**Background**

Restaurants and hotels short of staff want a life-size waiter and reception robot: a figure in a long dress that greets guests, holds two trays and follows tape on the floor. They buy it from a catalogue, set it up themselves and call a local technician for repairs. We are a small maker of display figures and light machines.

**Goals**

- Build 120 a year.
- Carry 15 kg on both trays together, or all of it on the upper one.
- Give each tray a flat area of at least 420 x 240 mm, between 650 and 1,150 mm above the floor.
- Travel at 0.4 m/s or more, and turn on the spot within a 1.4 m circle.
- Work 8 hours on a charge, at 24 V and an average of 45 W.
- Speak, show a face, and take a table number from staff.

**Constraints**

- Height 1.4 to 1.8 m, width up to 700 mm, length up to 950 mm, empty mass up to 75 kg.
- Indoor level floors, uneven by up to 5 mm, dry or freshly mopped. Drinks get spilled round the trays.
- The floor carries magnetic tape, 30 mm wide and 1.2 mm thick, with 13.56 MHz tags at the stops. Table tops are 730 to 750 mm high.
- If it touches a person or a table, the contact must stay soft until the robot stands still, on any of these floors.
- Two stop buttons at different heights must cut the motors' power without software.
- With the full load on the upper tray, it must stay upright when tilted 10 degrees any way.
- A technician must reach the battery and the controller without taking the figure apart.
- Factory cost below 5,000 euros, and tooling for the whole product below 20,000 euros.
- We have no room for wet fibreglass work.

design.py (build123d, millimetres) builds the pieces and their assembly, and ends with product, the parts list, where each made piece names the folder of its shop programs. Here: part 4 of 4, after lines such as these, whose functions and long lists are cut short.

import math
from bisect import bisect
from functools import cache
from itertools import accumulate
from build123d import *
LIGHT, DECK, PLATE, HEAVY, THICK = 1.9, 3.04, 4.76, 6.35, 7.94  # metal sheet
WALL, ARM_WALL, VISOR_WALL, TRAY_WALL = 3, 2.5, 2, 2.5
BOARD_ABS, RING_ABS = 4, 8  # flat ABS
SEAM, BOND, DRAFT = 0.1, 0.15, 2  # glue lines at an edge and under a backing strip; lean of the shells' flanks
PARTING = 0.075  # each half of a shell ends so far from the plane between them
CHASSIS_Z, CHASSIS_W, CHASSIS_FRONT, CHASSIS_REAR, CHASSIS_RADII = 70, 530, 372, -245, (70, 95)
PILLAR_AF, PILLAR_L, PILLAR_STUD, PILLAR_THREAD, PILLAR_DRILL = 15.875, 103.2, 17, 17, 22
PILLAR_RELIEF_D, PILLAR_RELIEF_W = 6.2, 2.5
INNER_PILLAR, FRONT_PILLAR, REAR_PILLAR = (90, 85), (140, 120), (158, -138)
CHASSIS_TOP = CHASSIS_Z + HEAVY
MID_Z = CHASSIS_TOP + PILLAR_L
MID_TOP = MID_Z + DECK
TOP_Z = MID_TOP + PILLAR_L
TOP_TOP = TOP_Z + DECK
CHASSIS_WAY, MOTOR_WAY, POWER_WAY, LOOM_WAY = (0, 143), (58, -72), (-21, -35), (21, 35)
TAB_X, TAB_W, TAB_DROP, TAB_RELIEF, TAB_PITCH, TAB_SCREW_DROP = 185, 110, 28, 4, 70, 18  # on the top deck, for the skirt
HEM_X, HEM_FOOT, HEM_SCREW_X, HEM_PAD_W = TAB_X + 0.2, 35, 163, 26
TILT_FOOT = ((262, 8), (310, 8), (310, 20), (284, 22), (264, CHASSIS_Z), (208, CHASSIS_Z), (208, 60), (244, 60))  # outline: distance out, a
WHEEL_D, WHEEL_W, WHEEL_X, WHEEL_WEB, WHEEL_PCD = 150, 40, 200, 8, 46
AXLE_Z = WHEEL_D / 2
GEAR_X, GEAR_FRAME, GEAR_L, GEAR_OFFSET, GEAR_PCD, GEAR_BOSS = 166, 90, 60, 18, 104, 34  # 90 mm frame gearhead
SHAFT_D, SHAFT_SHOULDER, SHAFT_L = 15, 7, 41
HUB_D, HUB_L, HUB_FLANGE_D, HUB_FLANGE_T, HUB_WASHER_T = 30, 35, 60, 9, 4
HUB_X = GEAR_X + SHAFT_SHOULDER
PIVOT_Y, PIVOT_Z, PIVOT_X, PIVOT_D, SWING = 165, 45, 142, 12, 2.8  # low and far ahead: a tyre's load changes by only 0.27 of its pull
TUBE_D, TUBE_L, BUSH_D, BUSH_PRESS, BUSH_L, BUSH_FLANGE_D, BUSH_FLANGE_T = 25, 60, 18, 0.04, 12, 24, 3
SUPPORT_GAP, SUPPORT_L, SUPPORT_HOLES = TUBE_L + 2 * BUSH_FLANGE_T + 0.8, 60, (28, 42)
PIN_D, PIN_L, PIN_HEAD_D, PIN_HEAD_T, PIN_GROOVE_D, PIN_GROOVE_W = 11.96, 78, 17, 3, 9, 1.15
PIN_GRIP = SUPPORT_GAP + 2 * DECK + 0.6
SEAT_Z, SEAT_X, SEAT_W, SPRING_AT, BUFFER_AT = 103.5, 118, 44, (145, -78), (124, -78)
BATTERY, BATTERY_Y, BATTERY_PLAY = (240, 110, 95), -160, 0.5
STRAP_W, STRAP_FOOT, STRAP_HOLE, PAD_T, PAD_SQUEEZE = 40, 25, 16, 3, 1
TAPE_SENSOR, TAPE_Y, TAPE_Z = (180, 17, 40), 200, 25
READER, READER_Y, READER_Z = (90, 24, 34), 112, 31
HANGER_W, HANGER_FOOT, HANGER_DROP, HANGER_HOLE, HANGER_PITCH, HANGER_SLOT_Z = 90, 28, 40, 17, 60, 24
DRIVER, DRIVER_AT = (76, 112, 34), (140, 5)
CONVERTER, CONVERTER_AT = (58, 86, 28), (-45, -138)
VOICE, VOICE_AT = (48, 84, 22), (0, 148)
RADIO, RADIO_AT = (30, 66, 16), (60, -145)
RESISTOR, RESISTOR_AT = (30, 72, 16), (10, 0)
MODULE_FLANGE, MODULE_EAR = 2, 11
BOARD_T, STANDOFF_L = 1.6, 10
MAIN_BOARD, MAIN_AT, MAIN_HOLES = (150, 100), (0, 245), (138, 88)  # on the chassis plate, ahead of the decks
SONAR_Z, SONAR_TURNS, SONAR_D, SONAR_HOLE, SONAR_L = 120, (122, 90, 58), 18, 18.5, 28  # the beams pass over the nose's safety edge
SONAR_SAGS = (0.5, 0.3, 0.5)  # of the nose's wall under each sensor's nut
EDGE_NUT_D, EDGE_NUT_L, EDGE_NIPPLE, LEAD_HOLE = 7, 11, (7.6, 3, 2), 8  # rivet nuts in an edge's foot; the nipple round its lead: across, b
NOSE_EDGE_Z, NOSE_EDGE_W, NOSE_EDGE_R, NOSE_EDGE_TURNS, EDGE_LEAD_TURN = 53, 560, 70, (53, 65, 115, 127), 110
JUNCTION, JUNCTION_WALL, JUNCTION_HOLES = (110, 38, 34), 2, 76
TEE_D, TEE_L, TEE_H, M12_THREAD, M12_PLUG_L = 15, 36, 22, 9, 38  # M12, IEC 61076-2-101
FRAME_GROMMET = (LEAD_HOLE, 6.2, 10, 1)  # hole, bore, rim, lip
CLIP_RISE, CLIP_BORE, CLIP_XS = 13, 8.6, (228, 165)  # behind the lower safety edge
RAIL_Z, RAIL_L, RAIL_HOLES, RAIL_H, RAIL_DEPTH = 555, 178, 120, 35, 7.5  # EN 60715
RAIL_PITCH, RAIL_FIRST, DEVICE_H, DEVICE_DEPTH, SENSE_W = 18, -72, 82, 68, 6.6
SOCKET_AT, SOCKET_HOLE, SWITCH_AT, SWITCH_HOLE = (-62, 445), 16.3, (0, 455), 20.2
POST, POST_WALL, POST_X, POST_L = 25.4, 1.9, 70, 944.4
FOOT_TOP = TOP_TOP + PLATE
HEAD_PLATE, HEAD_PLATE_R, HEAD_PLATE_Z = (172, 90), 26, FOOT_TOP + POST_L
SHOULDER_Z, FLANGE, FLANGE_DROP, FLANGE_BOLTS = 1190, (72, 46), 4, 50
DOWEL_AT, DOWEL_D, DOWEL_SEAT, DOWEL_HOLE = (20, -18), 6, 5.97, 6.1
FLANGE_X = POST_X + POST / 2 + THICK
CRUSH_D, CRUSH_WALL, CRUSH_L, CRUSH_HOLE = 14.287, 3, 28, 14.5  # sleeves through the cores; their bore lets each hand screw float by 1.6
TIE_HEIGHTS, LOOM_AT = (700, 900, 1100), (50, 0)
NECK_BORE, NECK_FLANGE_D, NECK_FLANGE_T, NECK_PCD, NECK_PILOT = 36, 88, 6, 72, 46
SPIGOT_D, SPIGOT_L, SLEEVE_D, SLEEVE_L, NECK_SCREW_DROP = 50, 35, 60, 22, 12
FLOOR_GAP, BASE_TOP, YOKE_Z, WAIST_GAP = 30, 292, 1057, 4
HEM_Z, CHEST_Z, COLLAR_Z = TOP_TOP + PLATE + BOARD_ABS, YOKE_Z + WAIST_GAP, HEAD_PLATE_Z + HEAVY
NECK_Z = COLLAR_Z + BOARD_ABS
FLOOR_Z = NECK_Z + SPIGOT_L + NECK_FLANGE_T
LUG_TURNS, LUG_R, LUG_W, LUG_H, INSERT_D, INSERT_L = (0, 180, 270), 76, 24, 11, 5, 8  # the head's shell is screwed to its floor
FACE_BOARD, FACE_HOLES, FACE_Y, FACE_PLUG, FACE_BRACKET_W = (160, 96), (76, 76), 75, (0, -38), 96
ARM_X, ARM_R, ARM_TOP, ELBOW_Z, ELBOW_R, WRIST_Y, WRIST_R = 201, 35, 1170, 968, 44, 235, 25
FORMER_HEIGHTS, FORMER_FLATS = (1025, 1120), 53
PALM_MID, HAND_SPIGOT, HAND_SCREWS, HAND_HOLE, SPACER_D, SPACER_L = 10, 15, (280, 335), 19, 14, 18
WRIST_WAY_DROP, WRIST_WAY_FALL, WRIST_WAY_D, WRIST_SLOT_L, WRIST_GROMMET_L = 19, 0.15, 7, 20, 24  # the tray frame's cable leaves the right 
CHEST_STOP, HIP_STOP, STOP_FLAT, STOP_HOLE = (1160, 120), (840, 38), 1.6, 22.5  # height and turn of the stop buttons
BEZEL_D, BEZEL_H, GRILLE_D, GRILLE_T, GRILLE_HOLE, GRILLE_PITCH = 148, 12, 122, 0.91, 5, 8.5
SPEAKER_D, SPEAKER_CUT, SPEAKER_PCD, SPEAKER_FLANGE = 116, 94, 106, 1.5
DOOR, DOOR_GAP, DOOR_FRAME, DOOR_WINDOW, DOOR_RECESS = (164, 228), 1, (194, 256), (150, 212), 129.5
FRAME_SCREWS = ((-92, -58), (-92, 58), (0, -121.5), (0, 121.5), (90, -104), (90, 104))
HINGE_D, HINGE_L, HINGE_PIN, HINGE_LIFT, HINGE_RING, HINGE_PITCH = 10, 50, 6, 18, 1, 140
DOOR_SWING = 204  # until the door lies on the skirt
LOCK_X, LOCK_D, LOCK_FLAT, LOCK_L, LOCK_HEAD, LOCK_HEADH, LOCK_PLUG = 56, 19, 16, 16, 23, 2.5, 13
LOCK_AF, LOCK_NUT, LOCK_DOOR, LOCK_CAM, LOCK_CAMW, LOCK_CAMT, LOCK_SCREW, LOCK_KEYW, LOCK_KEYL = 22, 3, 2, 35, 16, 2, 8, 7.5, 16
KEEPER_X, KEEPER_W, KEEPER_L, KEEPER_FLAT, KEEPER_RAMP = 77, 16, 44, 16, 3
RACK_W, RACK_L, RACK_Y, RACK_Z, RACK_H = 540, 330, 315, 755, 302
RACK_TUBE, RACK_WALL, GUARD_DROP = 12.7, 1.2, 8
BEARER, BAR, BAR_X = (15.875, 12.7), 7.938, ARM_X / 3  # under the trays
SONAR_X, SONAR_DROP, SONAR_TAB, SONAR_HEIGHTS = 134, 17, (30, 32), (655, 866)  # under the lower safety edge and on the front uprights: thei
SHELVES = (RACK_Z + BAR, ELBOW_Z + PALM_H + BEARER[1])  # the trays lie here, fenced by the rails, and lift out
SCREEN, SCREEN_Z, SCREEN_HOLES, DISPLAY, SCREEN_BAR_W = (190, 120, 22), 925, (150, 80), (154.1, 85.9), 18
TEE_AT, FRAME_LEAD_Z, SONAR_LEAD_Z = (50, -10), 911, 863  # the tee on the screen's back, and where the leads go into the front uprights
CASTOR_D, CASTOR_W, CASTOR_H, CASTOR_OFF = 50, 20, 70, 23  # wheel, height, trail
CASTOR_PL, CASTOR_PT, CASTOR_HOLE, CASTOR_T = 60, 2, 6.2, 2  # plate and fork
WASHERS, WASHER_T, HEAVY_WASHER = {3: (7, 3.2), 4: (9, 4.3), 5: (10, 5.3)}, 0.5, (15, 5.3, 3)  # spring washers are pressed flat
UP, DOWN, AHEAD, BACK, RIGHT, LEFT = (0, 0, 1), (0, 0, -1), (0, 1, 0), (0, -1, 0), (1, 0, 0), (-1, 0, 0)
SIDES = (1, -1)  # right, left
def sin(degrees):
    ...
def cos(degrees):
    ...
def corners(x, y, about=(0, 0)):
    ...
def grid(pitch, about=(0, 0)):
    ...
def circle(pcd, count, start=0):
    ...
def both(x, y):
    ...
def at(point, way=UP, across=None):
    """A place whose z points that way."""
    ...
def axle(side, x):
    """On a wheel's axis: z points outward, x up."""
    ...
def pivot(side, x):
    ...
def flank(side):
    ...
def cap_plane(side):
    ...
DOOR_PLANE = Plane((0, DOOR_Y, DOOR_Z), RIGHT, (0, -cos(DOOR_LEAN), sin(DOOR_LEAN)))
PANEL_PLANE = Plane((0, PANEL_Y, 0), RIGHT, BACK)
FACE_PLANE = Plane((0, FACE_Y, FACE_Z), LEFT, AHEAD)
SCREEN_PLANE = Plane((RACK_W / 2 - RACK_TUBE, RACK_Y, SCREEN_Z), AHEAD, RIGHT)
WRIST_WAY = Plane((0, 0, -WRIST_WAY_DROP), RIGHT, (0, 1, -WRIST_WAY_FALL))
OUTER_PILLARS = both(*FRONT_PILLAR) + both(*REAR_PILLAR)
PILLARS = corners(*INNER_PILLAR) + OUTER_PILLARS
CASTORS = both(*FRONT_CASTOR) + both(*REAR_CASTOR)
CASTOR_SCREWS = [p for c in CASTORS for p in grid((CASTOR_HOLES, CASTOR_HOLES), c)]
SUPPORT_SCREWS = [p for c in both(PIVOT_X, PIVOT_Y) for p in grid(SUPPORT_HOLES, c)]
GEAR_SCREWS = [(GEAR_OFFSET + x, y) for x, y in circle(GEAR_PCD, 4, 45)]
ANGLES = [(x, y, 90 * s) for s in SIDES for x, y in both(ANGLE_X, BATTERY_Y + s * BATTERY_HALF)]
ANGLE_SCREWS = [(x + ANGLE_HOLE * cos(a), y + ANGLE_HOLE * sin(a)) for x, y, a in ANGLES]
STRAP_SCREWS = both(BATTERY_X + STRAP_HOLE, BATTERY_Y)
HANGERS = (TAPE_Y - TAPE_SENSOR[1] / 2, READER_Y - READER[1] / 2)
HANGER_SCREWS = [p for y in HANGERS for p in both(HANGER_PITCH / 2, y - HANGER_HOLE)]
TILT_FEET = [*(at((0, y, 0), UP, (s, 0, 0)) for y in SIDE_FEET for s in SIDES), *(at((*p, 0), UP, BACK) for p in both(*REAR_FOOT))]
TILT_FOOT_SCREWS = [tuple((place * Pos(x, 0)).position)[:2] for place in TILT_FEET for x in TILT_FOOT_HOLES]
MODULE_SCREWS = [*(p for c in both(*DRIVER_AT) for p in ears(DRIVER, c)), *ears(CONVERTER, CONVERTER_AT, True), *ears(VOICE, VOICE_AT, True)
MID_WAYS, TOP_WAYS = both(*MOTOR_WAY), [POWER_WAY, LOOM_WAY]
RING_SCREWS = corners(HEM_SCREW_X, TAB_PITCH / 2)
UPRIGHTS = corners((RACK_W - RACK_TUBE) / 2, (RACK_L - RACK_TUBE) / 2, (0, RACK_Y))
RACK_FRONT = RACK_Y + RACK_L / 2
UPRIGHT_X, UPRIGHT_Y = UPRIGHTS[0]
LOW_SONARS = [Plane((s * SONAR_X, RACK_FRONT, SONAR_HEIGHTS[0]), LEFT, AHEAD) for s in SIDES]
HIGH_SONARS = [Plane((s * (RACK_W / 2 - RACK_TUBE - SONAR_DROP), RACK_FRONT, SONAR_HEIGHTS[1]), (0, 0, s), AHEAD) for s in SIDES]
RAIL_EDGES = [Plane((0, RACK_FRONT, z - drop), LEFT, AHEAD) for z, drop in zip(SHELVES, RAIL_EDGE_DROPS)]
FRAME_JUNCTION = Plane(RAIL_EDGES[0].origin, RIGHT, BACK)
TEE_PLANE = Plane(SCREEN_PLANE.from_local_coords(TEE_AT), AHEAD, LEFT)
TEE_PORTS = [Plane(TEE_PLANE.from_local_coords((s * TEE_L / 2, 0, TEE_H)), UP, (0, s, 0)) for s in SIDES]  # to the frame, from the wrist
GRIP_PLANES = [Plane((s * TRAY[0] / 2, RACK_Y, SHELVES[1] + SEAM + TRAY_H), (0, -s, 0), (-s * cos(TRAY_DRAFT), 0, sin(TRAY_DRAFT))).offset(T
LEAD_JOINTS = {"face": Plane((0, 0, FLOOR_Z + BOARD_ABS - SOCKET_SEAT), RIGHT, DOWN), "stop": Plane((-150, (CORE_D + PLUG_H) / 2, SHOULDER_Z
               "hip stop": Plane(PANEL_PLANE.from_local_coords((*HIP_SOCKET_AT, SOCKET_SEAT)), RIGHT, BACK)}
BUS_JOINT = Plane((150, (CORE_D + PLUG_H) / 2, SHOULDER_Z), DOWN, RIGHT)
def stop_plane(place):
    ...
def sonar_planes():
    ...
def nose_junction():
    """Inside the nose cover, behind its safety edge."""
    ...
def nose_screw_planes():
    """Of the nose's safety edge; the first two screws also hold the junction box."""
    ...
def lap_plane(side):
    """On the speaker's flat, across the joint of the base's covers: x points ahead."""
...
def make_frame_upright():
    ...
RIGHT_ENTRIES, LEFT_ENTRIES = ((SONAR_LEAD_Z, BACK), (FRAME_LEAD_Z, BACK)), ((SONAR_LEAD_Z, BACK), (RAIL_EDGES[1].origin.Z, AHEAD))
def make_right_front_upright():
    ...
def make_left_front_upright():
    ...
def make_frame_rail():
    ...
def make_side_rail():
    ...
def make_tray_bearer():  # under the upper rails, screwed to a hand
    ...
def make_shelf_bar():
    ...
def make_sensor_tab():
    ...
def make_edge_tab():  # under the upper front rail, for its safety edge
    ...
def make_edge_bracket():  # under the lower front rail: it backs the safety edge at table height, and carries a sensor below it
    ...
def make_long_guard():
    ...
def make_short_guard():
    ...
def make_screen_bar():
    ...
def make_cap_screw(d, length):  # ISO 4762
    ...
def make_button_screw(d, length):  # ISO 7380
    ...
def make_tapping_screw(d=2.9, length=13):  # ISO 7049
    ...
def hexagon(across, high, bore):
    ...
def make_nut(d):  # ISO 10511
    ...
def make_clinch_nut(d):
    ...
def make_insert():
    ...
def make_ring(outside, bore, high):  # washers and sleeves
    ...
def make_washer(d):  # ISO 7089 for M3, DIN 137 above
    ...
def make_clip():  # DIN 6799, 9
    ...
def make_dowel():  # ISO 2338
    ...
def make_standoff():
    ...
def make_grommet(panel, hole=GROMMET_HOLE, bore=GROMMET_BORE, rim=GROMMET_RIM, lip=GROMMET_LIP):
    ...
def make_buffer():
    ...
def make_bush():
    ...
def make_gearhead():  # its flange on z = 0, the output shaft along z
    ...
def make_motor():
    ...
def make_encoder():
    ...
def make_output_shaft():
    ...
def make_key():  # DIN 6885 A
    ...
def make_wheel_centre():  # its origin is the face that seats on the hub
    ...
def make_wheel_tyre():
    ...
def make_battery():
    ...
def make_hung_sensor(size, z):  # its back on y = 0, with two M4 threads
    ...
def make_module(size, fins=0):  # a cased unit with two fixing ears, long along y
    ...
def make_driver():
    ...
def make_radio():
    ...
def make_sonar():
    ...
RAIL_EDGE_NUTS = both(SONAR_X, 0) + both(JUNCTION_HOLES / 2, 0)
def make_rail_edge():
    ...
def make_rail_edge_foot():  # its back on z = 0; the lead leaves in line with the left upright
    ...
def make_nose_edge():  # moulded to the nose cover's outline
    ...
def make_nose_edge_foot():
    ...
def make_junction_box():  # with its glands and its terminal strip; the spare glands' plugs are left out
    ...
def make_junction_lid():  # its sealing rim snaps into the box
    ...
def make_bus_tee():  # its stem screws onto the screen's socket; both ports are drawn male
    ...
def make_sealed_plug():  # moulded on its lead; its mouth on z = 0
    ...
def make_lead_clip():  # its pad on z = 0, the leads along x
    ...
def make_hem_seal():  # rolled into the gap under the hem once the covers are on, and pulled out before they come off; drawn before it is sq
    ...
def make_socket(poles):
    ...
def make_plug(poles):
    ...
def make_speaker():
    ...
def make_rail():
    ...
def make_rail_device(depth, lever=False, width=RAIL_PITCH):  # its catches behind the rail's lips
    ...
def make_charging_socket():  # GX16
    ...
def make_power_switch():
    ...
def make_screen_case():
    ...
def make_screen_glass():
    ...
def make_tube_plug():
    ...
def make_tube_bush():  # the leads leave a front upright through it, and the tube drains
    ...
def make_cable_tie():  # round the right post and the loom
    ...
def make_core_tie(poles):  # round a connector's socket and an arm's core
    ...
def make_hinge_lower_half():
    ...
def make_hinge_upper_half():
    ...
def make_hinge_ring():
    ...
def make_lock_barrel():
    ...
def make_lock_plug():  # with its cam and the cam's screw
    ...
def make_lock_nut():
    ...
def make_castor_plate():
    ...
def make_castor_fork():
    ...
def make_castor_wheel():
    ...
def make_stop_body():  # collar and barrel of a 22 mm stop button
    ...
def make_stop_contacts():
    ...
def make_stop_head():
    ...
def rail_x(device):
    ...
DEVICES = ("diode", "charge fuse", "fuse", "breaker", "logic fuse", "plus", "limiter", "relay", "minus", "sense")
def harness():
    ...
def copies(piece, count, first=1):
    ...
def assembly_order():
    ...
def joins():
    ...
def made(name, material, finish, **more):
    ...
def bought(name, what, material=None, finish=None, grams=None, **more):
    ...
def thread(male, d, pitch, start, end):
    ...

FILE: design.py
def pieces():
    white, purple, black = "#f1f1ec paint", "#58378c paint", "#26282b paint"
    steel, sheet_alu, stainless = "mild steel S235", "aluminium 5052-H32", "stainless steel 304"
    gearmotor = "brushless gear motor 24 V 60 W on a 90 mm frame, 50:1, 7 N m at 60 rpm on its output shaft, with Hall sensors and a 500-line encoder"
    wheel, castor = "drive wheel 150 x 40, polyurethane on aluminium, pilot bore 30, 4 holes on 46", "swivel castor, top plate 60 x 60, 50 x 20 rubber, 40 kg"
    hinge, lock = "weld-on bullet hinge 10 x 50, 18 kg a pair", "cam lock 19 x 16, cam 35, 2 keys, keyed alike"
    stop, screen = "emergency stop button 22 mm, 40 mm head, twist release, 1 NC, 3 A", "7 inch touch screen 800 x 480 in a case, RS-485, 12 V 3 W, M12 socket"
    socket, sonar = "GX16 charging socket, 3 pins, 7 A", "ultrasonic sensor M18, 60 degree beam, 30 to 1500 mm, RS-485, 12 V 0.15 W, IP67, with a lead from its tail"
    rail_edge, nose_edge = (f"{shape} foam safety bumper 40 x 100 x {long} on an aluminium foot, switches within 8, gives 75, closed contact chain, 12 V 0.5 A" for shape, long in (("straight", RACK_W), ("curved", NOSE_EDGE_W)))
    junction, sash = "junction box 110 x 38 x 36, IP54, with 8 glands M8 and 7 spring terminals of 6 ways, 6 A", "satin welcome sash 125 x 2100 with fringe"
    m12 = lambda male, plane: thread(male, 12, 1, plane.origin, plane.offset(M12_THREAD + (not male)).origin)
    hung = [thread(False, 4, 0.7, (x, 0, CHASSIS_Z - HANGER_SLOT_Z), (x, 10, CHASSIS_Z - HANGER_SLOT_Z)) for x, _ in both(HANGER_PITCH / 2, 0)]
    standard = {"ISO4762 M4x10": ("Sensor screw", "Screen screw"), "ISO4762 M5x12": ("Neck screw", "Hem screw"), "ISO4762 M5x16": ("Spigot screw", "Guide screw"), "ISO4762 M5x35": ("Panel bolt",),
                "ISO4762 M4x12": ("Edge screw",), "ISO4762 M5x20": ("Ring screw",), "ISO4762 M5x60": ("Hand screw, nylon patch",),
                "ISO4762 M6x8": ("Castor screw, thread lock", "Hanger screw, thread lock", "Angle screw, thread lock", "Strap screw, thread lock"), "ISO4762 M6x10": ("Support screw, thread lock", "Bracket screw, thread lock"),
                "ISO4762 M6x16": ("Gearhead screw, thread lock", "Hub screw, thread lock", "Wheel screw, thread lock", "Tilt foot screw, thread lock"), "ISO4762 M8x16": ("Shoulder screw, thread lock",),
                "ISO4762 M8x20": ("Mast screw, thread lock",), "ISO7380 M8x16": ("Deck screw, thread lock",), "ISO7380 M3x6": ("Board screw",), "ISO7380 M3x10": ("Frame screw",), "ISO7380 M4x8": ("Module screw",),
                "ISO7380 M4x10": ("Head screw, thread lock", "Rail screw", "Cover screw"), "ISO7380 M4x12": ("Lug screw",), "TAPPING 2.9x13": ("Speaker screw",),
                "ISO10511 M3": ("Frame nut",), "ISO10511 M4": ("Rail nut",), "ISO7040 M5": ("Panel nut",), "ISO7040 M8": ("Pillar nut",), "CLINCH M3": ("Face nut",), "CLINCH M4": ("Module nut", "Bracket nut"),
                "CLINCH M5": ("Hem nut",), "INSERT M4x8": ("Lug insert", "Lap insert"), "ISO7089 M3": ("Frame washer",), "DIN137 M4": [f"{n} spring washer" for n in ("Module", "Sensor", "Screen", "Cover", "Lug", "Edge")],
                "DIN137 M5": [f"{n} spring washer" for n in ("Hem", "Spigot", "Neck")], "DIN6799 9": ("Pin clip",), "ISO2338 6x14": ("Shoulder dowel",)}
    entries = [
        *(made(n, "ABS", purple) for n in ("Base cover", "Nose cover", "Chest front", "Chest back", "Neck plate")),
        *(made(n, "ABS", white) for n in ("Skirt front", "Skirt back", "Head front", "Head back", "Head floor", "Arm shell A", "Arm shell B")),
        *(made(n, "ABS", "white plastic") for n in ("Hem ring", "Hem pad", "Skirt strip", "Chest rib", "Head rib", "Arm back rib", "Arm front rib", "Lap plate", "Arm former", "Head lug", "Lock keeper")),
        *(made(n, "ABS", "#5e3527 plastic") for n in ("Tray", "Tray grip")), made("Visor", "acrylic", "#1a1216 plastic"), *(made(n, "PETG", "white plastic") for n in ("Waist collar", "Neck collar")),
        *(made(f"{hand} {part}", "ABS", finish) for hand in ("Right", "Left") for part, finish in (("shoulder cap", purple), ("hand", white))),
        made("Ear", "ABS", black), made("Speaker bezel", "ABS", "#2c5a8f paint"), made("Speaker grille", "steel DC01", "#9aa7ab paint"), made("Door", "steel DC01", white), made("Door frame", "steel DC01", white),
        *(made(n, steel, black) for n in ("Chassis plate", "Right swing arm", "Left swing arm", "Pivot tube", "Mast foot", "Mast post", "Crossbar", "Mast gusset", "Mast top", "Shoulder plate", "Arm flange", "Right arm core", "Left arm core",
                                          "Crush sleeve")),
        *(made(n, steel, "zinc steel") for n in ("Pivot support", "Battery angle", "Battery strap", "Cover bracket", "Hem bracket")), made("Wheel hub", "free-cutting steel 11SMnPb30", "zinc steel"), made("Pivot pin", "steel C45", "blackened steel"),
        made("Pillar", "free-cutting steel 11SMnPb30", "zinc steel", threads=[thread(True, 8, 1.25, (0, 0, -PILLAR_STUD), (0, 0, -PILLAR_RELIEF_W)), thread(False, 8, 1.25, (0, 0, PILLAR_L), (0, 0, PILLAR_L - PILLAR_THREAD))]),
        *(made(n, sheet_alu, "aluminium") for n in ("Middle deck", "Top deck", "Sensor hanger", "Switch panel", "Face bracket")), *(made(n, "aluminium 6061-T6", "aluminium") for n in ("Neck spigot", "Neck")),
        made("Wheel spring", "spring steel", "steel"), made("Spring guide", "acetal (POM)", "white plastic"), made("Tilt foot", "acetal (POM)", "black plastic"), made("Battery pad", "foam", "black foam"),
        *(made(n, stainless, "stainless steel") for n in ("Frame upright", "Right front upright", "Left front upright", "Frame rail", "Side rail", "Tray bearer", "Shelf bar", "Sensor tab", "Edge tab", "Edge bracket",
                                                          "Long guard", "Short guard", "Screen bar")),
        made("Main board", "FR4", "green plastic"), made("Face board", "FR4", "black plastic"),
        bought("Gearhead", gearmotor, "aluminium", "#b4b8bc paint", 1150, threads=[thread(False, 6, 1, (*p, 0), (*p, -16)) for p in GEAR_SCREWS]), bought("Drive motor", gearmotor, "aluminium", "#1f3f9a paint", 1250),
        bought("Motor encoder", gearmotor, "PA6", "black plastic", 70), bought("Output shaft", gearmotor, "steel", "steel", 120, threads=[thread(False, 6, 1, (0, 0, SHAFT_L), (0, 0, SHAFT_L - 16))]),
        bought("Wheel centre", wheel, "aluminium", "aluminium", 450), bought("Drive wheel", wheel, "polyurethane rubber", "grey rubber", 250), bought("Shaft key", "parallel key DIN 6885 A 5 x 5 x 25", "steel", "steel", 5),
        bought("Castor plate", castor, "zinc steel", "zinc steel", 86), bought("Castor fork", castor, "zinc steel", "zinc steel", 93), bought("Castor wheel", castor, "rubber", "grey rubber", 33),
        bought("Pivot bush", "flanged sintered bush 12 x 18 x 12, flange 24 x 3", "sintered bronze", "bronze", 15),
        bought("Rubber buffer", "rubber stop buffer 15 x 15, stud M4 x 10", "rubber", "black rubber", 6, threads=[thread(True, 4, 0.7, (0, 0, 0), (0, 0, -10))]),
        bought("Hub washer", "shaft end washer 22 x 6.4 x 4", "zinc steel", "zinc steel", 11), bought("Hand washer", "heavy washer 15 x 5.3 x 3, hardened", "zinc steel", "zinc steel", 3.6),
        bought("Hand spacer", "steel spacer 14 x 5.5 x 18", "zinc steel", "zinc steel", 18), bought("Wrist grommet", "split rubber sleeve grommet 7 x 24 for a cable of 5", "rubber", "white rubber", 0.5),
        bought("Hem seal", "closed-cell EPDM sponge cord 7.5, 1400 long", "foam", "black foam", 25),
        bought("Rail safety edge", rail_edge, "foam", "#5e3527 plastic", 170), bought("Nose safety edge", nose_edge, "foam", "#58378c plastic", 190),
        bought("Rail edge foot", rail_edge, "aluminium", "aluminium", 180, threads=[thread(False, 4, 0.7, (*p, 0), (*p, EDGE_NUT_L)) for p in RAIL_EDGE_NUTS]),
        bought("Nose edge foot", nose_edge, "aluminium", "aluminium", 205, threads=[thread(False, 4, 0.7, p.origin, p.offset(EDGE_NUT_L).origin) for p in nose_screw_planes()]),
        bought("Junction box", junction, "PP", "grey plastic", 65), bought("Junction lid", junction, "PP", "grey plastic", 9), bought("Lead clip", "self-adhesive cable clip for a bundle of 8", "PA6", "black plastic", 1.2),
        bought("Bus tee", "M12 tee, 8 poles in parallel, keyed, IP67, 2 A", "PA6", "black plastic", 28, threads=[m12(False, Plane.XY), *(m12(True, Plane((s * TEE_L / 2, 0, TEE_H), UP, (s, 0, 0))) for s in SIDES)]),
        bought("Sealed plug", "M12 cable connector moulded on its lead, 8 poles, keyed, IP67, 2 A", "PA6", "black plastic", 12, threads=[m12(False, Plane.XY)]),
        bought("Frame grommet", "rubber grommet 8 x 6.2 for 1.2 mm wall", "rubber", "black rubber", 0.15), bought("Tube bush", "ribbed cable bush for square tube 12.7 x 1 to 1.5", "LDPE", "grey plastic", 0.7),
        bought("Sense terminal", "rail component terminal with a resistor of 47k, 0.5 W", "PA6", "grey plastic", 15),
        *(bought(f"{kind} {half}", f"wire-to-wire connector Micro-Fit 3.0, {poles} poles, keyed, latching, 5 A", "PA6", "black plastic", poles / 3) for kind, poles in (("Lead", 2), ("Bus", 6)) for half in ("socket", "plug")),
        bought("Chassis grommet", "rubber grommet 30 x 24 for 6 mm plate", "rubber", "black rubber", 5), bought("Deck grommet", "rubber grommet 30 x 24 for 3 mm plate", "rubber", "black rubber", 4),
        bought("Standoff", "hexagon standoff M3 x 10, male and female", "brass", "brass", 2, threads=[thread(True, 3, 0.5, (0, 0, 0), (0, 0, -5)), thread(False, 3, 0.5, (0, 0, STANDOFF_L), (0, 0, STANDOFF_L - 7))]),
        bought("Battery", "lithium battery pack 24 V 20 Ah with protection board and thermistor, 30 A", "ABS", "#2f8f4a plastic", 4800),
        bought("Tape sensor", "magnetic guide sensor, 16 Hall elements, RS-485, 12 V 0.6 W", "aluminium", "#3c4f78 paint", 180, threads=hung), bought("RFID reader", "RFID reader 13.56 MHz, RS-485, 12 V 1 W", "ABS", "black plastic", 110, threads=hung),
        bought("Motor driver", "brushless motor driver 24 V, 5 A rated, 8 A peak, encoder input, separate logic supply, brake input active low", "aluminium", "black paint", 280), bought("Converter", "DC converter 24 V to 12 V 5 A", "aluminium", "aluminium", 190),
        bought("Voice module", "voice player with amplifier 12 V, 2 x 10 W", "ABS", "grey plastic", 70), bought("Radio receiver", "433 MHz call receiver 5 V 0.1 W with aerial", "ABS", "black plastic", 35),
        bought("Ultrasonic sensor", sonar, "PBT", "black plastic", 14, threads=[thread(True, SONAR_D, 1, (0, 0, 0), (0, 0, -SONAR_L))]), bought("Sensor nut", sonar, "PBT", "black plastic", 2, threads=[thread(False, SONAR_D, 1, (0, 0, 0), (0, 0, 4))]),
        bought("Speaker", "round loudspeaker 116 mm, 4 ohm, 15 W", "steel", "black paint", 290), bought("Device rail", "top-hat rail EN 60715, 35 x 7.5 x 178", "zinc steel", "zinc steel", 57),
        *(bought(name, f"rail fuse holder 10 x 38 with {amps} A DC fuse", "PA6", "white plastic", 65) for name, amps in (("Fuse holder", 20), ("Logic fuse holder", 5), ("Charge fuse holder", 6))),
        bought("Circuit breaker", "DC circuit breaker, one pole, 16 A", "PA6", "white plastic", 110), bought("Brake resistor", "aluminium-housed resistor 4.7 ohm 50 W", "aluminium", "aluminium", 35),
        bought("Charge diode", "rail blocking diode module 10 A 60 V", "PA6", "grey plastic", 50), bought("Inrush limiter", "rail inrush current limiter 24 V DC 16 A", "PA6", "grey plastic", 50),
        bought("Motor relay", "rail relay, one changeover contact, 20 A 30 V DC, coil 12 V 1.2 W", "PA6", "grey plastic", 95), bought("Terminal block", "rail distribution block 32 A, 6 ways", "PA6", "#3a6fb5 plastic", 45),
        bought("Charging socket", socket, "zinc alloy", "nickel", 12, threads=[thread(True, 16, 1, (0, 0, 0), (0, 0, 11.5))]), bought("Socket nut", socket, "brass", "nickel", 1.4, threads=[thread(False, 16, 1, (0, 0, 0), (0, 0, 2))]),
        bought("Power switch", "round rocker switch, hole 20, on-off, 10 A", "PA6", "black plastic", 6), bought("Cable tie", "cable tie 4.8 x 200", "PA6", "white plastic", 1, flexible=True),
        *(bought(name, "cable tie 3.6 x 150", "PA6", "black plastic", 0.5, flexible=True) for name in ("Bus tie", "Lead tie")),
        bought("Stop button body", stop, "PA6", "yellow plastic", 14, threads=[thread(True, 22, 1.5, (0, 0, -0.5), (0, 0, -13))]), bought("Stop button head", stop, "PA6", "red plastic", 14),
        bought("Stop button nut", stop, "PA6", "grey plastic", 4, threads=[thread(False, 22, 1.5, (0, 0, 0), (0, 0, 6))]), bought("Stop button contacts", stop, "PA6", "grey plastic", 17),
        bought("Touch screen", screen, "ABS", "#d8d8d8 plastic", 340, threads=[*(thread(False, 4, 0.7, (*p, 0), (*p, 10)) for p in grid(SCREEN_HOLES)), m12(True, Plane((*TEE_AT, 0), RIGHT, DOWN))]),
        bought("Screen glass", screen, "glass", "#10203a plastic", 60),
        bought("Hinge pin half", hinge, steel, white, 18.5), bought("Hinge door half", hinge, steel, white, 10.6), bought("Hinge ring", hinge, "brass", "brass", 0.43),
        bought("Lock barrel", lock, "zinc die-cast", "chrome", 17.6, threads=[thread(True, LOCK_D, 1, (0, 0, 0), (0, 0, -LOCK_L))]), bought("Lock plug", lock, "zinc die-cast, with a zinc steel cam", "zinc steel", 22.5),
        bought("Lock nut", lock, "zinc steel", "zinc steel", 3.2, threads=[thread(False, LOCK_D, 1, (0, 0, -LOCK_DOOR), (0, 0, -LOCK_DOOR - LOCK_NUT))]),
        bought("Tube plug", "ribbed plug for square tube 12.7 x 1 to 1.5", "LDPE", "grey plastic", 1),
        bought("Scarf", "neck scarf 600 x 600", "fabric", "#c49a96 fabric", 35), bought("Sash", sash, "fabric", "#c01c30 fabric", 60), bought("Sash fringe", sash, "fabric", "#d9b01c fabric", 6),
        *(bought(name, size) for size, names in standard.items() for name in names)]
    return {name: entry for one in entries for name, entry in one.items()}


if __name__ == "__main__":
    part = cache(lambda make, *sizes: make(*sizes))  # each piece is built once, and placed as often as it is used
    cap, button = make_cap_screw, make_button_screw
    castors = [Location((x, y, CHASSIS_Z), (0, 0, 90)) for x, y in CASTORS]
    hinges = [DOOR_PLANE.location * Pos(-(DOOR[0] + DOOR_GAP) / 2, s * HINGE_PITCH / 2, LIGHT) for s in SIDES]
    lock = DOOR_PLANE.location * Pos(LOCK_X, 0, LIGHT)
    on_rail = {name: PANEL_PLANE.location * Pos(rail_x(name), RAIL_Z) for name in DEVICES}
    flanks, stops = [flank(s).location for s in SIDES], [stop_plane(place).location for place in (CHEST_STOP, HIP_STOP)]
    sonars = [*((p.location, WALL + sag) for p, sag in zip(sonar_planes(), SONAR_SAGS)), *((p.location, DECK) for p in LOW_SONARS), *((p.location, LIGHT) for p in HIGH_SONARS)]  # with the grip of the nut
    leads, junctions = [p.location for p in LEAD_JOINTS.values()], [FRAME_JUNCTION.location, nose_junction().location]
    edge_seats = [edge.location * Pos(-s * SONAR_X, 0, -DECK) for edge in RAIL_EDGES for s in SIDES]
    edge_screws = [*(p * at((0, 0, 0), DOWN) for p in edge_seats), *(box * Pos(*p, JUNCTION_WALL) for box in junctions for p in both(JUNCTION_HOLES / 2, 0)),
                   *(p.location * at((0, 0, -WALL - PARTING), DOWN) for p in nose_screw_planes()[2:])]
    shoulder = lambda s, x: at((s * x, 0, SHOULDER_Z), (s, 0, 0), (0, s, 0))
    rack_x, rack_near, rack_far = RAIL_LENGTH / 2, UPRIGHTS[1][1], UPRIGHTS[0][1]
    guard_z = RACK_Z + RACK_H - GUARD_DROP
    brackets, cover_screws = bracket_places(), [p.location for p in cover_screw_planes() + lap_screw_planes()]
    lug_screws = [at((LUG_R * cos(turn), LUG_R * sin(turn), FLOOR_Z), DOWN) for turn in LUG_TURNS]
    sensor_screws = [at((*p, CHASSIS_Z - HANGER_SLOT_Z), BACK) for y in HANGERS for p in both(HANGER_PITCH / 2, y - LIGHT)]
    screen_screws = [SCREEN_PLANE.location * at((*p, -DECK), DOWN) for p in grid(SCREEN_HOLES)]
    on_washer = Pos(0, 0, WASHER_T)
    hand_screws = [Pos(s * ARM_X, y, ELBOW_Z - CRUSH_L / 2) for s in SIDES for y in HAND_SCREWS]
    under_sleeve = at((0, 0, 0), DOWN)
    hem_screws = [at((x, y, TOP_TOP - TAB_SCREW_DROP), (x, 0, 0)) for x, y in corners(HEM_X + PLATE, TAB_PITCH / 2)]
    ring_screws = [Pos(*p, HEM_Z + RING_ABS) for p in RING_SCREWS]
    boards = ((Pos(*MAIN_AT, CHASSIS_TOP), MAIN_HOLES), (FACE_PLANE.location, FACE_HOLES))

    assembly = Compound(children=[
        Pos(0, 0, CHASSIS_Z) * make_chassis_plate(),  # Chassis plate-1
        Pos(*CHASSIS_WAY, CHASSIS_Z) * make_grommet(HEAVY),  # Chassis grommet-1
        *[p * part(make_castor_plate) for p in castors],  # Castor plate
        *[p * part(make_castor_fork) for p in castors],  # Castor fork
        *[p * part(make_castor_wheel) for p in castors],  # Castor wheel
        *[at((*p, CHASSIS_Z - CASTOR_PT), DOWN) * cap(6, 8) for p in CASTOR_SCREWS],  # Castor screw, thread lock
        *[Pos(0, y, CHASSIS_Z) * part(make_sensor_hanger) for y in HANGERS],  # Sensor hanger
        Pos(0, HANGERS[0]) * make_hung_sensor(TAPE_SENSOR, TAPE_Z),  # Tape sensor-1
        Pos(0, HANGERS[1]) * make_hung_sensor(READER, READER_Z),  # RFID reader-1
        *[p * make_washer(4) for p in sensor_screws],  # Sensor spring washer
        *[p * on_washer * cap(4, 10) for p in sensor_screws],  # Sensor screw
        *[at((*p, CHASSIS_Z - LIGHT), DOWN) * cap(6, 8) for p in HANGER_SCREWS],  # Hanger screw, thread lock
        *[at((*p, CHASSIS_Z), DOWN, RIGHT) * part(make_pivot_support) for p in both(PIVOT_X, PIVOT_Y)],  # Pivot support
        *[at((*p, CHASSIS_Z - DECK), DOWN) * cap(6, 10) for p in SUPPORT_SCREWS],  # Support screw, thread lock
        *[p * part(make_cover_bracket) for p in brackets],  # Cover bracket
        *[p * BRACKET_LEG.location * at((0, 0, -DECK), DOWN) * make_clinch_nut(4) for p in brackets],  # Bracket nut
        *[Pos(*p, CHASSIS_TOP + DECK) * cap(6, 10) for p in bracket_screws()],  # Bracket screw, thread lock
        *[p * part(make_tilt_foot) for p in TILT_FEET],  # Tilt foot
        *[at((*p, TILT_FOOT[-1][1]), DOWN) * cap(6, 16) for p in TILT_FOOT_SCREWS],  # Tilt foot screw, thread lock
        *[Pos(*p, z) * part(make_buffer) for place, z in ((BUFFER_AT, CHASSIS_TOP), (SPRING_AT, SEAT_Z + PLATE)) for p in both(*place)],  # Rubber buffer
        Pos() * make_right_swing_arm(),  # Right swing arm-1
        Pos() * make_left_swing_arm(),  # Left swing arm-1
        *[pivot(s, PIVOT_X) * part(make_pivot_tube) for s in SIDES],  # Pivot tube
        *[pivot(s, PIVOT_X) * Rot(flip, 0, 0) * Pos(0, 0, TUBE_L / 2) * part(make_bush) for s in SIDES for flip in (0, 180)],  # Pivot bush
        *[pivot(s, PIVOT_X + SUPPORT_GAP / 2 + DECK) * part(make_pivot_pin) for s in SIDES],  # Pivot pin
        *[pivot(s, PIVOT_X + SUPPORT_GAP / 2 + DECK - PIN_GRIP - PIN_GROOVE_W + 0.025) * part(make_clip) for s in SIDES],  # Pin clip
        *[axle(s, GEAR_X) * part(make_gearhead) for s in SIDES],  # Gearhead
        *[axle(s, GEAR_X) * part(make_motor) for s in SIDES],  # Drive motor
        *[axle(s, GEAR_X) * part(make_encoder) for s in SIDES],  # Motor encoder
        *[axle(s, GEAR_X) * part(make_output_shaft) for s in SIDES],  # Output shaft
        *[axle(s, GEAR_X) * part(make_key) for s in SIDES],  # Shaft key
        *[axle(s, GEAR_X + PLATE) * Pos(*p) * cap(6, 16) for s in SIDES for p in GEAR_SCREWS],  # Gearhead screw, thread lock
        *[axle(s, HUB_X) * part(make_wheel_hub) for s in SIDES],  # Wheel hub
        *[axle(s, HUB_X + HUB_L) * make_ring(22, 6.4, HUB_WASHER_T) for s in SIDES],  # Hub washer
        *[axle(s, HUB_X + HUB_L + HUB_WASHER_T) * cap(6, 16) for s in SIDES],  # Hub screw, thread lock
        *[axle(s, WHEEL_X) * part(make_wheel_centre) for s in SIDES],  # Wheel centre
        *[axle(s, WHEEL_X) * part(make_wheel_tyre) for s in SIDES],  # Drive wheel
        *[axle(s, WHEEL_X + WHEEL_WEB) * Pos(*p) * cap(6, 16) for s in SIDES for p in circle(WHEEL_PCD, 4, 45)],  # Wheel screw, thread lock
        *[Pos(*p, SEAT_Z + PLATE) * part(make_wheel_spring) for p in both(*SPRING_AT)],  # Wheel spring
        Pos(0, BATTERY_Y, CHASSIS_TOP) * make_battery(),  # Battery-1
        *[Location((x, y, CHASSIS_TOP), (0, 0, a)) * part(make_battery_angle) for x, y, a in ANGLES],  # Battery angle
        *[Pos(*p, CHASSIS_TOP + LIGHT) * cap(6, 8) for p in ANGLE_SCREWS],  # Angle screw, thread lock
        Pos(0, BATTERY_Y, CHASSIS_TOP + STRAP_H - PAD_T) * make_battery_pad(),  # Battery pad-1
        Pos(0, BATTERY_Y, CHASSIS_TOP) * make_battery_strap(),  # Battery strap-1
        *[Pos(*p, CHASSIS_TOP + LIGHT) * cap(6, 8) for p in STRAP_SCREWS],  # Strap screw, thread lock
        *[Pos(*p, z) * part(make_pillar) for z in (CHASSIS_TOP, MID_TOP) for p in PILLARS],  # Pillar
        *[at((*p, CHASSIS_Z), DOWN) * make_nut(8) for p in PILLARS],  # Pillar nut
        Pos(0, 0, MID_Z) * make_middle_deck(),  # Middle deck-1
        Pos(0, 0, TOP_Z) * make_top_deck(),  # Top deck-1
        *[Pos(*p, TOP_TOP) * button(8, 16) for p in OUTER_PILLARS],  # Deck screw, thread lock
        *[at((x, y, TOP_TOP - TAB_SCREW_DROP), (-x, 0, 0)) * make_clinch_nut(5) for x, y in corners(TAB_X - DECK, TAB_PITCH / 2)],  # Hem nut
        *[Pos(*p, z) * part(make_grommet, DECK) for ways, z in ((MID_WAYS, MID_Z), (TOP_WAYS, TOP_Z)) for p in ways],  # Deck grommet
        *[Pos(*p, MID_Z) * part(make_spring_guide) for p in both(*SPRING_AT)],  # Spring guide
        *[Pos(*p, MID_TOP) * cap(5, 16) for p in both(*SPRING_AT)],  # Guide screw
        *[Location((s * DRIVER_AT[0], DRIVER_AT[1], MID_TOP), (0, 0, 90 - 90 * s)) * part(make_driver) for s in SIDES],  # Motor driver
        Location((*CONVERTER_AT, MID_TOP), (0, 0, 90)) * make_module(CONVERTER),  # Converter-1
        Location((*VOICE_AT, MID_TOP), (0, 0, 90)) * make_module(VOICE),  # Voice module-1
        Pos(*RADIO_AT, MID_TOP) * make_radio(),  # Radio receiver-1
        Location((*RESISTOR_AT, MID_TOP), (0, 0, 90)) * make_module(RESISTOR, 3),  # Brake resistor-1
        *[at((*p, MID_Z), DOWN) * make_clinch_nut(4) for p in MODULE_SCREWS],  # Module nut
        *[Pos(*p, MID_TOP + MODULE_FLANGE) * make_washer(4) for p in MODULE_SCREWS],  # Module spring washer
        *[Pos(*p, MID_TOP + MODULE_FLANGE) * on_washer * button(4, 8) for p in MODULE_SCREWS],  # Module screw
        Pos(*MAIN_AT, CHASSIS_TOP + STANDOFF_L) * make_main_board(),  # Main board-1
        FACE_PLANE.location * Pos(0, 0, STANDOFF_L) * make_face_board(),  # Face board-1
        *[place * Pos(*p) * part(make_standoff) for place, pitch in boards for p in grid(pitch)],  # Standoff
        *[place * Pos(*p, STANDOFF_L + BOARD_T) * button(3, 6) for place, pitch in boards for p in grid(pitch)],  # Board screw
        Pos(0, 0, TOP_TOP) * make_mast_foot(),  # Mast foot-1
        *[Pos(*p, FOOT_TOP) * part(make_mast_post) for p in both(POST_X, 0)],  # Mast post
        at((-CROSSBAR_L / 2, 0, SHOULDER_Z), RIGHT, AHEAD) * make_crossbar(),  # Crossbar-1
        *[at((x, y, FOOT_TOP), (math.copysign(1, y), 0, 0), (0, y, 0)) * Pos(0, 0, -PLATE / 2) * part(make_mast_gusset) for x, y in corners(POST_X, POST / 2)],  # Mast gusset
        Pos(0, 0, HEAD_PLATE_Z) * make_mast_top(),  # Mast top-1
        *[shoulder(s, FLANGE_X - THICK) * part(make_shoulder_plate) for s in SIDES],  # Shoulder plate
        *[shoulder(s, FLANGE_X - THICK) * Pos(*p) * part(make_dowel) for s in SIDES for p in both(*DOWEL_AT)],  # Shoulder dowel
        *[Pos(*p, FOOT_TOP) * cap(8, 20) for p in corners(*INNER_PILLAR)],  # Mast screw, thread lock
        *[Pos(POST_X, 0, z) * part(make_cable_tie) for z in TIE_HEIGHTS],  # Cable tie
        Pos() * make_switch_panel(),  # Switch panel-1
        *[at((s * (PANEL_X + LIGHT), 0, z), (s, 0, 0)) * cap(5, 35) for s in SIDES for z in PANEL_BOLT_Z],  # Panel bolt
        *[at((s * (POST_X - POST / 2), 0, z), (-s, 0, 0)) * make_nut(5) for s in SIDES for z in PANEL_BOLT_Z],  # Panel nut
        PANEL_PLANE.location * Pos(0, RAIL_Z) * make_rail(),  # Device rail-1
        *[PANEL_PLANE.location * Pos(*p, 1) * button(4, 10) for p in both(RAIL_HOLES / 2, RAIL_Z)],  # Rail screw
        *[PANEL_PLANE.location * at((*p, -LIGHT), DOWN) * make_nut(4) for p in both(RAIL_HOLES / 2, RAIL_Z)],  # Rail nut

        on_rail["fuse"] * make_rail_device(DEVICE_DEPTH - 6),  # Fuse holder-1
        on_rail["logic fuse"] * make_rail_device(DEVICE_DEPTH - 6),  # Logic fuse holder-1
        on_rail["charge fuse"] * make_rail_device(DEVICE_DEPTH - 6),  # Charge fuse holder-1
        on_rail["diode"] * make_rail_device(DEVICE_DEPTH - 12),  # Charge diode-1
        on_rail["limiter"] * make_rail_device(DEVICE_DEPTH - 12),  # Inrush limiter-1
        on_rail["breaker"] * make_rail_device(DEVICE_DEPTH, lever=True),  # Circuit breaker-1
        on_rail["relay"] * make_rail_device(DEVICE_DEPTH),  # Motor relay-1
        *[on_rail[name] * part(make_rail_device, 48) for name in ("plus", "minus")],  # Terminal block
        on_rail["sense"] * make_rail_device(48, width=SENSE_W),  # Sense terminal-1
        PANEL_PLANE.location * Pos(*SOCKET_AT, -LIGHT) * make_charging_socket(),  # Charging socket-1
        PANEL_PLANE.location * Pos(*SOCKET_AT) * hexagon(18, 2, 16),  # Socket nut-1
        PANEL_PLANE.location * Pos(*SWITCH_AT) * make_power_switch(),  # Power switch-1
        Pos() * make_base_cover(),  # Base cover-1
        Pos() * make_nose_cover(),  # Nose cover-1
        *[lap_plane(s).location * Pos(0, 0, -WALL - SEAM - RING_ABS) * part(make_lap_plate) for s in SIDES],  # Lap plate
        *[p.location * Pos(0, 0, -WALL - SEAM) * part(make_insert) for p in lap_screw_planes()],  # Lap insert
        Pos() * make_nose_edge(),  # Nose safety edge-1
        Pos() * make_nose_edge_foot(),  # Nose edge foot-1
        *[p * make_washer(4) for p in cover_screws],  # Cover spring washer
        *[p * on_washer * button(4, 10) for p in cover_screws],  # Cover screw
        *[p * part(make_speaker) for p in flanks],  # Speaker
        *[p * part(make_speaker_bezel) for p in flanks],  # Speaker bezel
        *[p * Pos(0, 0, BEZEL_H - 1.5) * part(make_speaker_grille) for p in flanks],  # Speaker grille
        *[p * at((*q, -WALL), DOWN) * part(make_tapping_screw) for p in flanks for q in circle(SPEAKER_PCD, 4, 45)],  # Speaker screw
        *[p * part(make_sonar) for p, _ in sonars],  # Ultrasonic sensor
        *[p * at((0, 0, -grip), DOWN) * hexagon(24, 4, SONAR_D) for p, grip in sonars],  # Sensor nut
        Pos() * make_skirt_front(),  # Skirt front-1
        Pos() * make_skirt_back(),  # Skirt back-1
        *[Rot(0, 0, turn) * part(make_skirt_strip) for turn in (0, 180)],  # Skirt strip
        Pos(0, 0, HEM_Z) * make_hem_ring(),  # Hem ring-1
        Pos(0, 0, (BASE_TOP + HEM_Z) / 2) * make_hem_seal(),  # Hem seal-1
        *[Pos(*p, TOP_TOP + PLATE) * part(make_hem_pad) for p in both(HEM_SCREW_X, 0)],  # Hem pad
        *[Rot(0, 0, turn) * Pos(HEM_X, 0, TOP_TOP) * part(make_hem_bracket) for turn in (0, 180)],  # Hem bracket
        *[p * make_washer(5) for p in hem_screws + ring_screws],  # Hem spring washer
        *[p * on_washer * cap(5, 12) for p in hem_screws],  # Hem screw
        *[p * on_washer * cap(5, 20) for p in ring_screws],  # Ring screw
        DOOR_PLANE.location * make_door_frame(),  # Door frame-1
        DOOR_PLANE.location * make_door(),  # Door-1
        *[p * part(make_hinge_lower_half) for p in hinges],  # Hinge pin half
        *[p * part(make_hinge_ring) for p in hinges],  # Hinge ring
        *[p * part(make_hinge_upper_half) for p in hinges],  # Hinge door half
        *[DOOR_PLANE.location * Pos(*p, LIGHT) * button(3, 10) for p in FRAME_SCREWS],  # Frame screw
        *[DOOR_PLANE.location * at((*p, -WALL), DOWN) * make_washer(3) for p in FRAME_SCREWS],  # Frame washer
        *[DOOR_PLANE.location * at((*p, -WALL), DOWN) * on_washer * make_nut(3) for p in FRAME_SCREWS],  # Frame nut
        DOOR_PLANE.location * at((KEEPER_X + KEEPER_W / 2, 0, -WALL - SEAM), DOWN, RIGHT) * make_lock_keeper(),  # Lock keeper-1
        lock * make_lock_barrel(),  # Lock barrel-1
        lock * make_lock_plug(),  # Lock plug-1
        lock * Pos(0, 0, LOCK_DOOR - LIGHT) * make_lock_nut(),  # Lock nut-1
        Pos() * make_chest_front(),  # Chest front-1
        Pos() * make_chest_back(),  # Chest back-1
        Pos() * make_waist_collar(),  # Waist collar-1
        *[Rot(0, 0, turn) * part(make_chest_rib) for turn in (0, 180)],  # Chest rib
        Pos() * make_neck_collar(),  # Neck collar-1
        Pos(0, 0, COLLAR_Z) * make_neck_plate(),  # Neck plate-1
        *[p * part(make_stop_body) for p in stops],  # Stop button body
        *[p * part(make_stop_head) for p in stops],  # Stop button head
        *[p * Pos(0, 0, -WALL - 6) * make_ring(29, 22, 6) for p in stops],  # Stop button nut
        *[p * part(make_stop_contacts) for p in stops],  # Stop button contacts
        *[p * part(make_socket, 2) for p in leads],  # Lead socket
        *[p * part(make_plug, 2) for p in leads],  # Lead plug
        BUS_JOINT.location * make_socket(6),  # Bus socket-1
        BUS_JOINT.location * make_plug(6),  # Bus plug-1
        BUS_JOINT.location * make_core_tie(6),  # Bus tie-1
        LEAD_JOINTS["stop"].location * make_core_tie(2),  # Lead tie-1
        Pos(0, 0, NECK_Z) * make_neck_spigot(),  # Neck spigot-1
        *[Pos(*p, NECK_Z + NECK_FLANGE_T) * make_washer(5) for p in circle(NECK_PCD, 3)],  # Spigot spring washer
        *[Pos(*p, NECK_Z + NECK_FLANGE_T) * on_washer * cap(5, 16) for p in circle(NECK_PCD, 3)],  # Spigot screw
        Pos() * make_right_arm_core(),  # Right arm core-1
        Pos() * make_left_arm_core(),  # Left arm core-1
        *[shoulder(s, FLANGE_X) * part(make_arm_flange) for s in SIDES],  # Arm flange
        *[p * part(make_crush_sleeve) for p in hand_screws],  # Crush sleeve
        *[shoulder(s, FLANGE_X + THICK) * Pos(*p) * cap(8, 16) for s in SIDES for p in both(FLANGE_BOLTS / 2, 0)],  # Shoulder screw, thread lock
        *[Pos(*p) * part(make_arm_shell_a) for p in both(ARM_X, 0)],  # Arm shell A
        *[Pos(*p) * part(make_arm_shell_b) for p in both(ARM_X, 0)],  # Arm shell B
        *[Pos(*p) * part(make_arm_back_rib) for p in both(ARM_X, 0)],  # Arm back rib
        *[Pos(*p) * part(make_arm_front_rib) for p in both(ARM_X, 0)],  # Arm front rib
        *[Pos(*p, z) * part(make_arm_former) for p in both(ARM_X, 0) for z in FORMER_HEIGHTS],  # Arm former
        Pos(ARM_X, WRIST_Y + SEAM, ELBOW_Z) * make_right_hand(),  # Right hand-1
        Pos(-ARM_X, WRIST_Y + SEAM, ELBOW_Z) * make_left_hand(),  # Left hand-1
        Pos(ARM_X, WRIST_Y + SEAM, ELBOW_Z) * WRIST_WAY.offset(-WRIST_GROMMET_L / 2).location * make_ring(WRIST_WAY_D - SEAM, 5.2, WRIST_GROMMET_L),  # Wrist grommet-1
        cap_plane(1).location * make_right_shoulder_cap(),  # Right shoulder cap-1
        cap_plane(-1).location * make_left_shoulder_cap(),  # Left shoulder cap-1
        Pos(*UPRIGHTS[0], RACK_Z) * make_right_front_upright(),  # Right front upright-1
        Pos(*UPRIGHTS[2], RACK_Z) * make_left_front_upright(),  # Left front upright-1
        *[Pos(*p, RACK_Z) * part(make_frame_upright) for p in UPRIGHTS[1::2]],  # Frame upright
        *[at((*p, z), way, RIGHT) * part(make_tube_plug) for z, way, ends in ((RACK_Z + RACK_H, UP, UPRIGHTS), (RACK_Z, DOWN, UPRIGHTS[1::2])) for p in ends],  # Tube plug
        *[at((*p, RACK_Z), DOWN, RIGHT) * part(make_tube_bush) for p in UPRIGHTS[::2]],  # Tube bush
        *[at((s * UPRIGHT_X, RACK_FRONT - RACK_TUBE, z), AHEAD) * part(make_grommet, RACK_WALL, *FRAME_GROMMET) for s, entries in zip(SIDES, (RIGHT_ENTRIES, LEFT_ENTRIES)) for z, way in entries if way == BACK],  # Frame grommet
        *[at((-rack_x, y, z + RACK_TUBE / 2), RIGHT, AHEAD) * part(make_frame_rail) for z in SHELVES for y in (rack_far, rack_near)],  # Frame rail
        *[at((x, RACK_Y - SIDE_LENGTH / 2, z + RACK_TUBE / 2), AHEAD, RIGHT) * part(make_side_rail) for z in SHELVES for x, _ in UPRIGHTS[::2]],  # Side rail
        *[Pos(*p, SHELVES[1] - BEARER[1]) * part(make_tray_bearer) for p in both(ARM_X, RACK_Y)],  # Tray bearer
        *[at((s * x, RACK_FRONT, z - BAR / 2), BACK, RIGHT) * part(make_shelf_bar) for x, z in ((ARM_X, SHELVES[0]), *((BAR_X, z) for z in SHELVES)) for s in SIDES],  # Shelf bar
        *[p.location * Pos(0, 0, -LIGHT) * part(make_sensor_tab) for p in HIGH_SONARS],  # Sensor tab
        *[p * part(make_edge_bracket) for p in edge_seats[:2]],  # Edge bracket
        *[p * part(make_edge_tab) for p in edge_seats[2:]],  # Edge tab
        *[p.location * part(make_rail_edge) for p in RAIL_EDGES],  # Rail safety edge
        *[p.location * part(make_rail_edge_foot) for p in RAIL_EDGES],  # Rail edge foot
        *[p * part(make_junction_box) for p in junctions],  # Junction box
        *[p * part(make_junction_lid) for p in junctions],  # Junction lid
        *[p * make_washer(4) for p in edge_screws],  # Edge spring washer
        *[p * on_washer * cap(4, 12) for p in edge_screws],  # Edge screw
        *[junctions[0] * Pos(*p) * part(make_lead_clip) for x in CLIP_XS for p in both(x, 0)],  # Lead clip
        TEE_PLANE.location * make_bus_tee(),  # Bus tee-1
        *[p.location * part(make_sealed_plug) for p in TEE_PORTS],  # Sealed plug
        *[at((-rack_x, y, guard_z), RIGHT) * part(make_long_guard) for y in (rack_far, rack_near)],  # Long guard
        *[at((x, RACK_Y - SIDE_LENGTH / 2, guard_z), AHEAD) * part(make_short_guard) for x, _ in UPRIGHTS[::2]],  # Short guard
        *[SCREEN_PLANE.location * Pos(0, s * SCREEN_HOLES[1] / 2, -DECK) * part(make_screen_bar) for s in SIDES],  # Screen bar
        SCREEN_PLANE.location * make_screen_case(),  # Touch screen-1
        SCREEN_PLANE.location * make_screen_glass(),  # Screen glass-1
        *[p * make_washer(4) for p in screen_screws],  # Screen spring washer
        *[p * on_washer * cap(4, 10) for p in screen_screws],  # Screen screw
        *[p * Pos(0, 0, CRUSH_L) * make_ring(SPACER_D, 5.5, SPACER_L) for p in hand_screws],  # Hand spacer
        *[p * under_sleeve * make_ring(*HEAVY_WASHER) for p in hand_screws],  # Hand washer
        *[p * under_sleeve * Pos(0, 0, HEAVY_WASHER[2]) * cap(5, 60) for p in hand_screws],  # Hand screw, nylon patch
        *[Pos(0, RACK_Y, z + SEAM) * part(make_tray) for z in SHELVES],  # Tray
        *[p.location * part(make_tray_grip) for p in GRIP_PLANES],  # Tray grip
        Pos(0, 0, NECK_Z + SPIGOT_L) * make_neck(),  # Neck-1
        *[at((x, y, NECK_Z + SPIGOT_L - NECK_SCREW_DROP), (x, y, 0)) * button(4, 10) for x, y in circle(SLEEVE_D, 3, 60)],  # Head screw, thread lock
        Pos(0, 0, FLOOR_Z) * make_head_floor(),  # Head floor-1
        Pos() * make_face_bracket(),  # Face bracket-1
        *[FACE_PLANE.location * at((*p, -LIGHT), DOWN) * make_clinch_nut(3) for p in grid(FACE_HOLES)],  # Face nut
        *[Pos(*p, FACE_FOOT_Z + LIGHT) * make_washer(5) for p in circle(NECK_PCD, 3, 90)],  # Neck spring washer
        *[Pos(*p, FACE_FOOT_Z + LIGHT) * on_washer * cap(5, 12) for p in circle(NECK_PCD, 3, 90)],  # Neck screw
        *[Rot(0, 0, turn) * part(make_head_lug) for turn in LUG_TURNS],  # Head lug
        *[p * Pos(0, 0, -BOARD_ABS) * part(make_insert) for p in lug_screws],  # Lug insert
        *[p * make_washer(4) for p in lug_screws],  # Lug spring washer
        *[p * on_washer * button(4, 12) for p in lug_screws],  # Lug screw
        Pos() * make_head_front(),  # Head front-1
        Pos() * make_head_back(),  # Head back-1
        Pos() * make_head_rib(),  # Head rib-1
        Pos() * make_visor(),  # Visor-1
        *[Rot(0, 0, turn) * part(make_ear) for turn in (0, 180)],  # Ear
        Pos(0, 0, NECK_Z) * make_scarf(),  # Scarf-1
        Pos() * make_sash(),  # Sash-1
        Pos() * make_sash_fringe(),  # Sash fringe-1
    ])

    hands = ((1, 1, "right"), (2, -1, "left"))
    buttons = ((1, "stop", stop_plane(CHEST_STOP)), (2, "hip stop", stop_plane(HIP_STOP)))
    product = {
        "name": "Waiter and reception service robot, tape-guided, with two trays",
        "yearly": 120,
        "pieces": pieces(),
        "bodies": {
            "body": ["Chassis plate-1"],
            **{f"{hand} swing arm": [f"{hand.capitalize()} swing arm-1", f"Pivot tube-{k}", f"Gearhead-{k}", f"Drive motor-{k}", f"Motor encoder-{k}", f"Rubber buffer-{k + 2}",
                                     *copies("Pivot bush", 2, 2 * k - 1), *copies("Gearhead screw, thread lock", 4, 4 * k - 3)] for k, _, hand in hands},
            **{f"{hand} wheel": [*(f"{n}-{k}" for n in ("Output shaft", "Shaft key", "Wheel hub", "Hub washer", "Hub screw, thread lock", "Wheel centre", "Drive wheel")), *copies("Wheel screw, thread lock", 4, 4 * k - 3)] for k, _, hand in hands},
            **{f"castor {n} {k}": [f"Castor {n}-{k}"] for k in range(1, 5) for n in ("fork", "wheel")},
            "door": ["Door-1", "Lock barrel-1", "Lock nut-1", *copies("Hinge door half", 2)], "lock cam": ["Lock plug-1"], **{f"{name} button": [f"Stop button head-{k}"] for k, name, _ in buttons}},
        "joins": joins(),
        "joints": [
            *({"name": f"{hand} suspension", "type": "hinge", "on": "body", "moves": f"{hand} swing arm", "at": [s * PIVOT_X, PIVOT_Y, PIVOT_Z], "axis": RIGHT, "range": [-SWING, SWING]} for _, s, hand in hands),
            *({"name": f"{hand} wheel", "type": "hinge", "on": f"{hand} swing arm", "moves": f"{hand} wheel", "at": [s * WHEEL_X, 0, AXLE_Z], "axis": LEFT} for _, s, hand in hands),
            *({"name": f"castor swivel {k}", "type": "hinge", "on": "body", "moves": f"castor fork {k}", "at": [x, y, CHASSIS_Z], "axis": UP} for k, (x, y) in enumerate(CASTORS, 1)),
            *({"name": f"castor wheel {k}", "type": "hinge", "on": f"castor fork {k}", "moves": f"castor wheel {k}", "at": [x, y - CASTOR_OFF, CASTOR_D / 2], "axis": LEFT} for k, (x, y) in enumerate(CASTORS, 1)),
            {"name": "door", "type": "hinge", "on": "body", "moves": "door", "at": (hinges[0] * Pos(0, 0, HINGE_D / 2)).position, "axis": -DOOR_PLANE.y_dir, "range": [0, DOOR_SWING], "after": {"lock": 90},
             "holds_by": "hand", "lifts_off": True},
            {"name": "lock", "type": "hinge", "on": "door", "moves": "lock cam", "at": lock.position, "axis": DOOR_PLANE.z_dir, "range": [0, 90], "holds_by": ["Lock plug-1", "Lock barrel-1"]},
            *({"name": name, "type": "slide", "on": "body", "moves": f"{name} button", "at": plane.origin, "axis": -plane.z_dir, "range": [0, 5], "holds_by": [f"Stop button head-{k}", f"Stop button body-{k}"]}
              for k, name, plane in buttons)],  # a twist releases them
        "stops": [*({"joint": f"{hand} suspension", "at": SWING, "between": [f"{hand.capitalize()} swing arm-1", f"Rubber buffer-{k}"]} for k, _, hand in hands),
                  *({"joint": f"{hand} suspension", "at": -SWING, "between": [f"Rubber buffer-{k + 2}", f"Spring guide-{k}"]} for k, _, hand in hands),
                  *({"joint": "door", "at": angle, "between": ["Door-1", "Skirt back-1"]} for angle in (0, DOOR_SWING)),
                  *({"joint": name, "at": 5, "between": [f"Stop button head-{k}", f"Stop button body-{k}"]} for k, name, _ in buttons)],
        "springs": [{"copy": f"Wheel spring-{k}", "from": [f"{hand} swing arm", [s * SPRING_AT[0], SPRING_AT[1], SEAT_Z + PLATE]], "to": ["body", [s * SPRING_AT[0], SPRING_AT[1], MID_Z]]} for k, s, hand in hands],
        "drives": [{"joint": f"{hand} wheel", "by": [f"Gearhead-{k}", f"Output shaft-{k}"], "rated": 7, "peak": 14, "speed": 360, "brake": False} for k, _, hand in hands],
        "tools": [{"on": "Tray-2", "at": [0, RACK_Y, SHELVES[1] + SEAM + TRAY_WALL], "payload_kg": 15}],  # the rated load of both trays, all on the upper one
        "rolls": {"along": AHEAD, "wheels": [*([f"{hand} wheel", f"Drive wheel-{k}"] for k, _, hand in hands), *([f"castor wheel {k}", f"Castor wheel-{k}"] for k in range(1, 5))]},
        "carries": [{"on": ["Tray-2"], "newtons": 100}, {"on": ["Tray-1"], "newtons": 50}],
        "cables": harness(),
        "order": assembly_order(),
        "show": [{"light": True, "seconds": 0.5}, {"move": {"roll": 700}, "seconds": 2},
                 {"move": {"right wheel": 180, "left wheel": -180, **{f"castor swivel {k}": 60 for k in range(1, 5)}}, "seconds": 1},
                 {"move": {"lock": 90, **{f"castor swivel {k}": 0 for k in range(1, 5)}}, "seconds": 0.5}, {"move": {"door": 100}, "seconds": 1}, {"move": {"door": 0}, "seconds": 0.7}, {"move": {"lock": 0}, "seconds": 0.3}],
        "spec": {"size": [None, None, 1592], "grams": 55000, "volts": 24, "watts": 45, "run_hours": 8},
    }
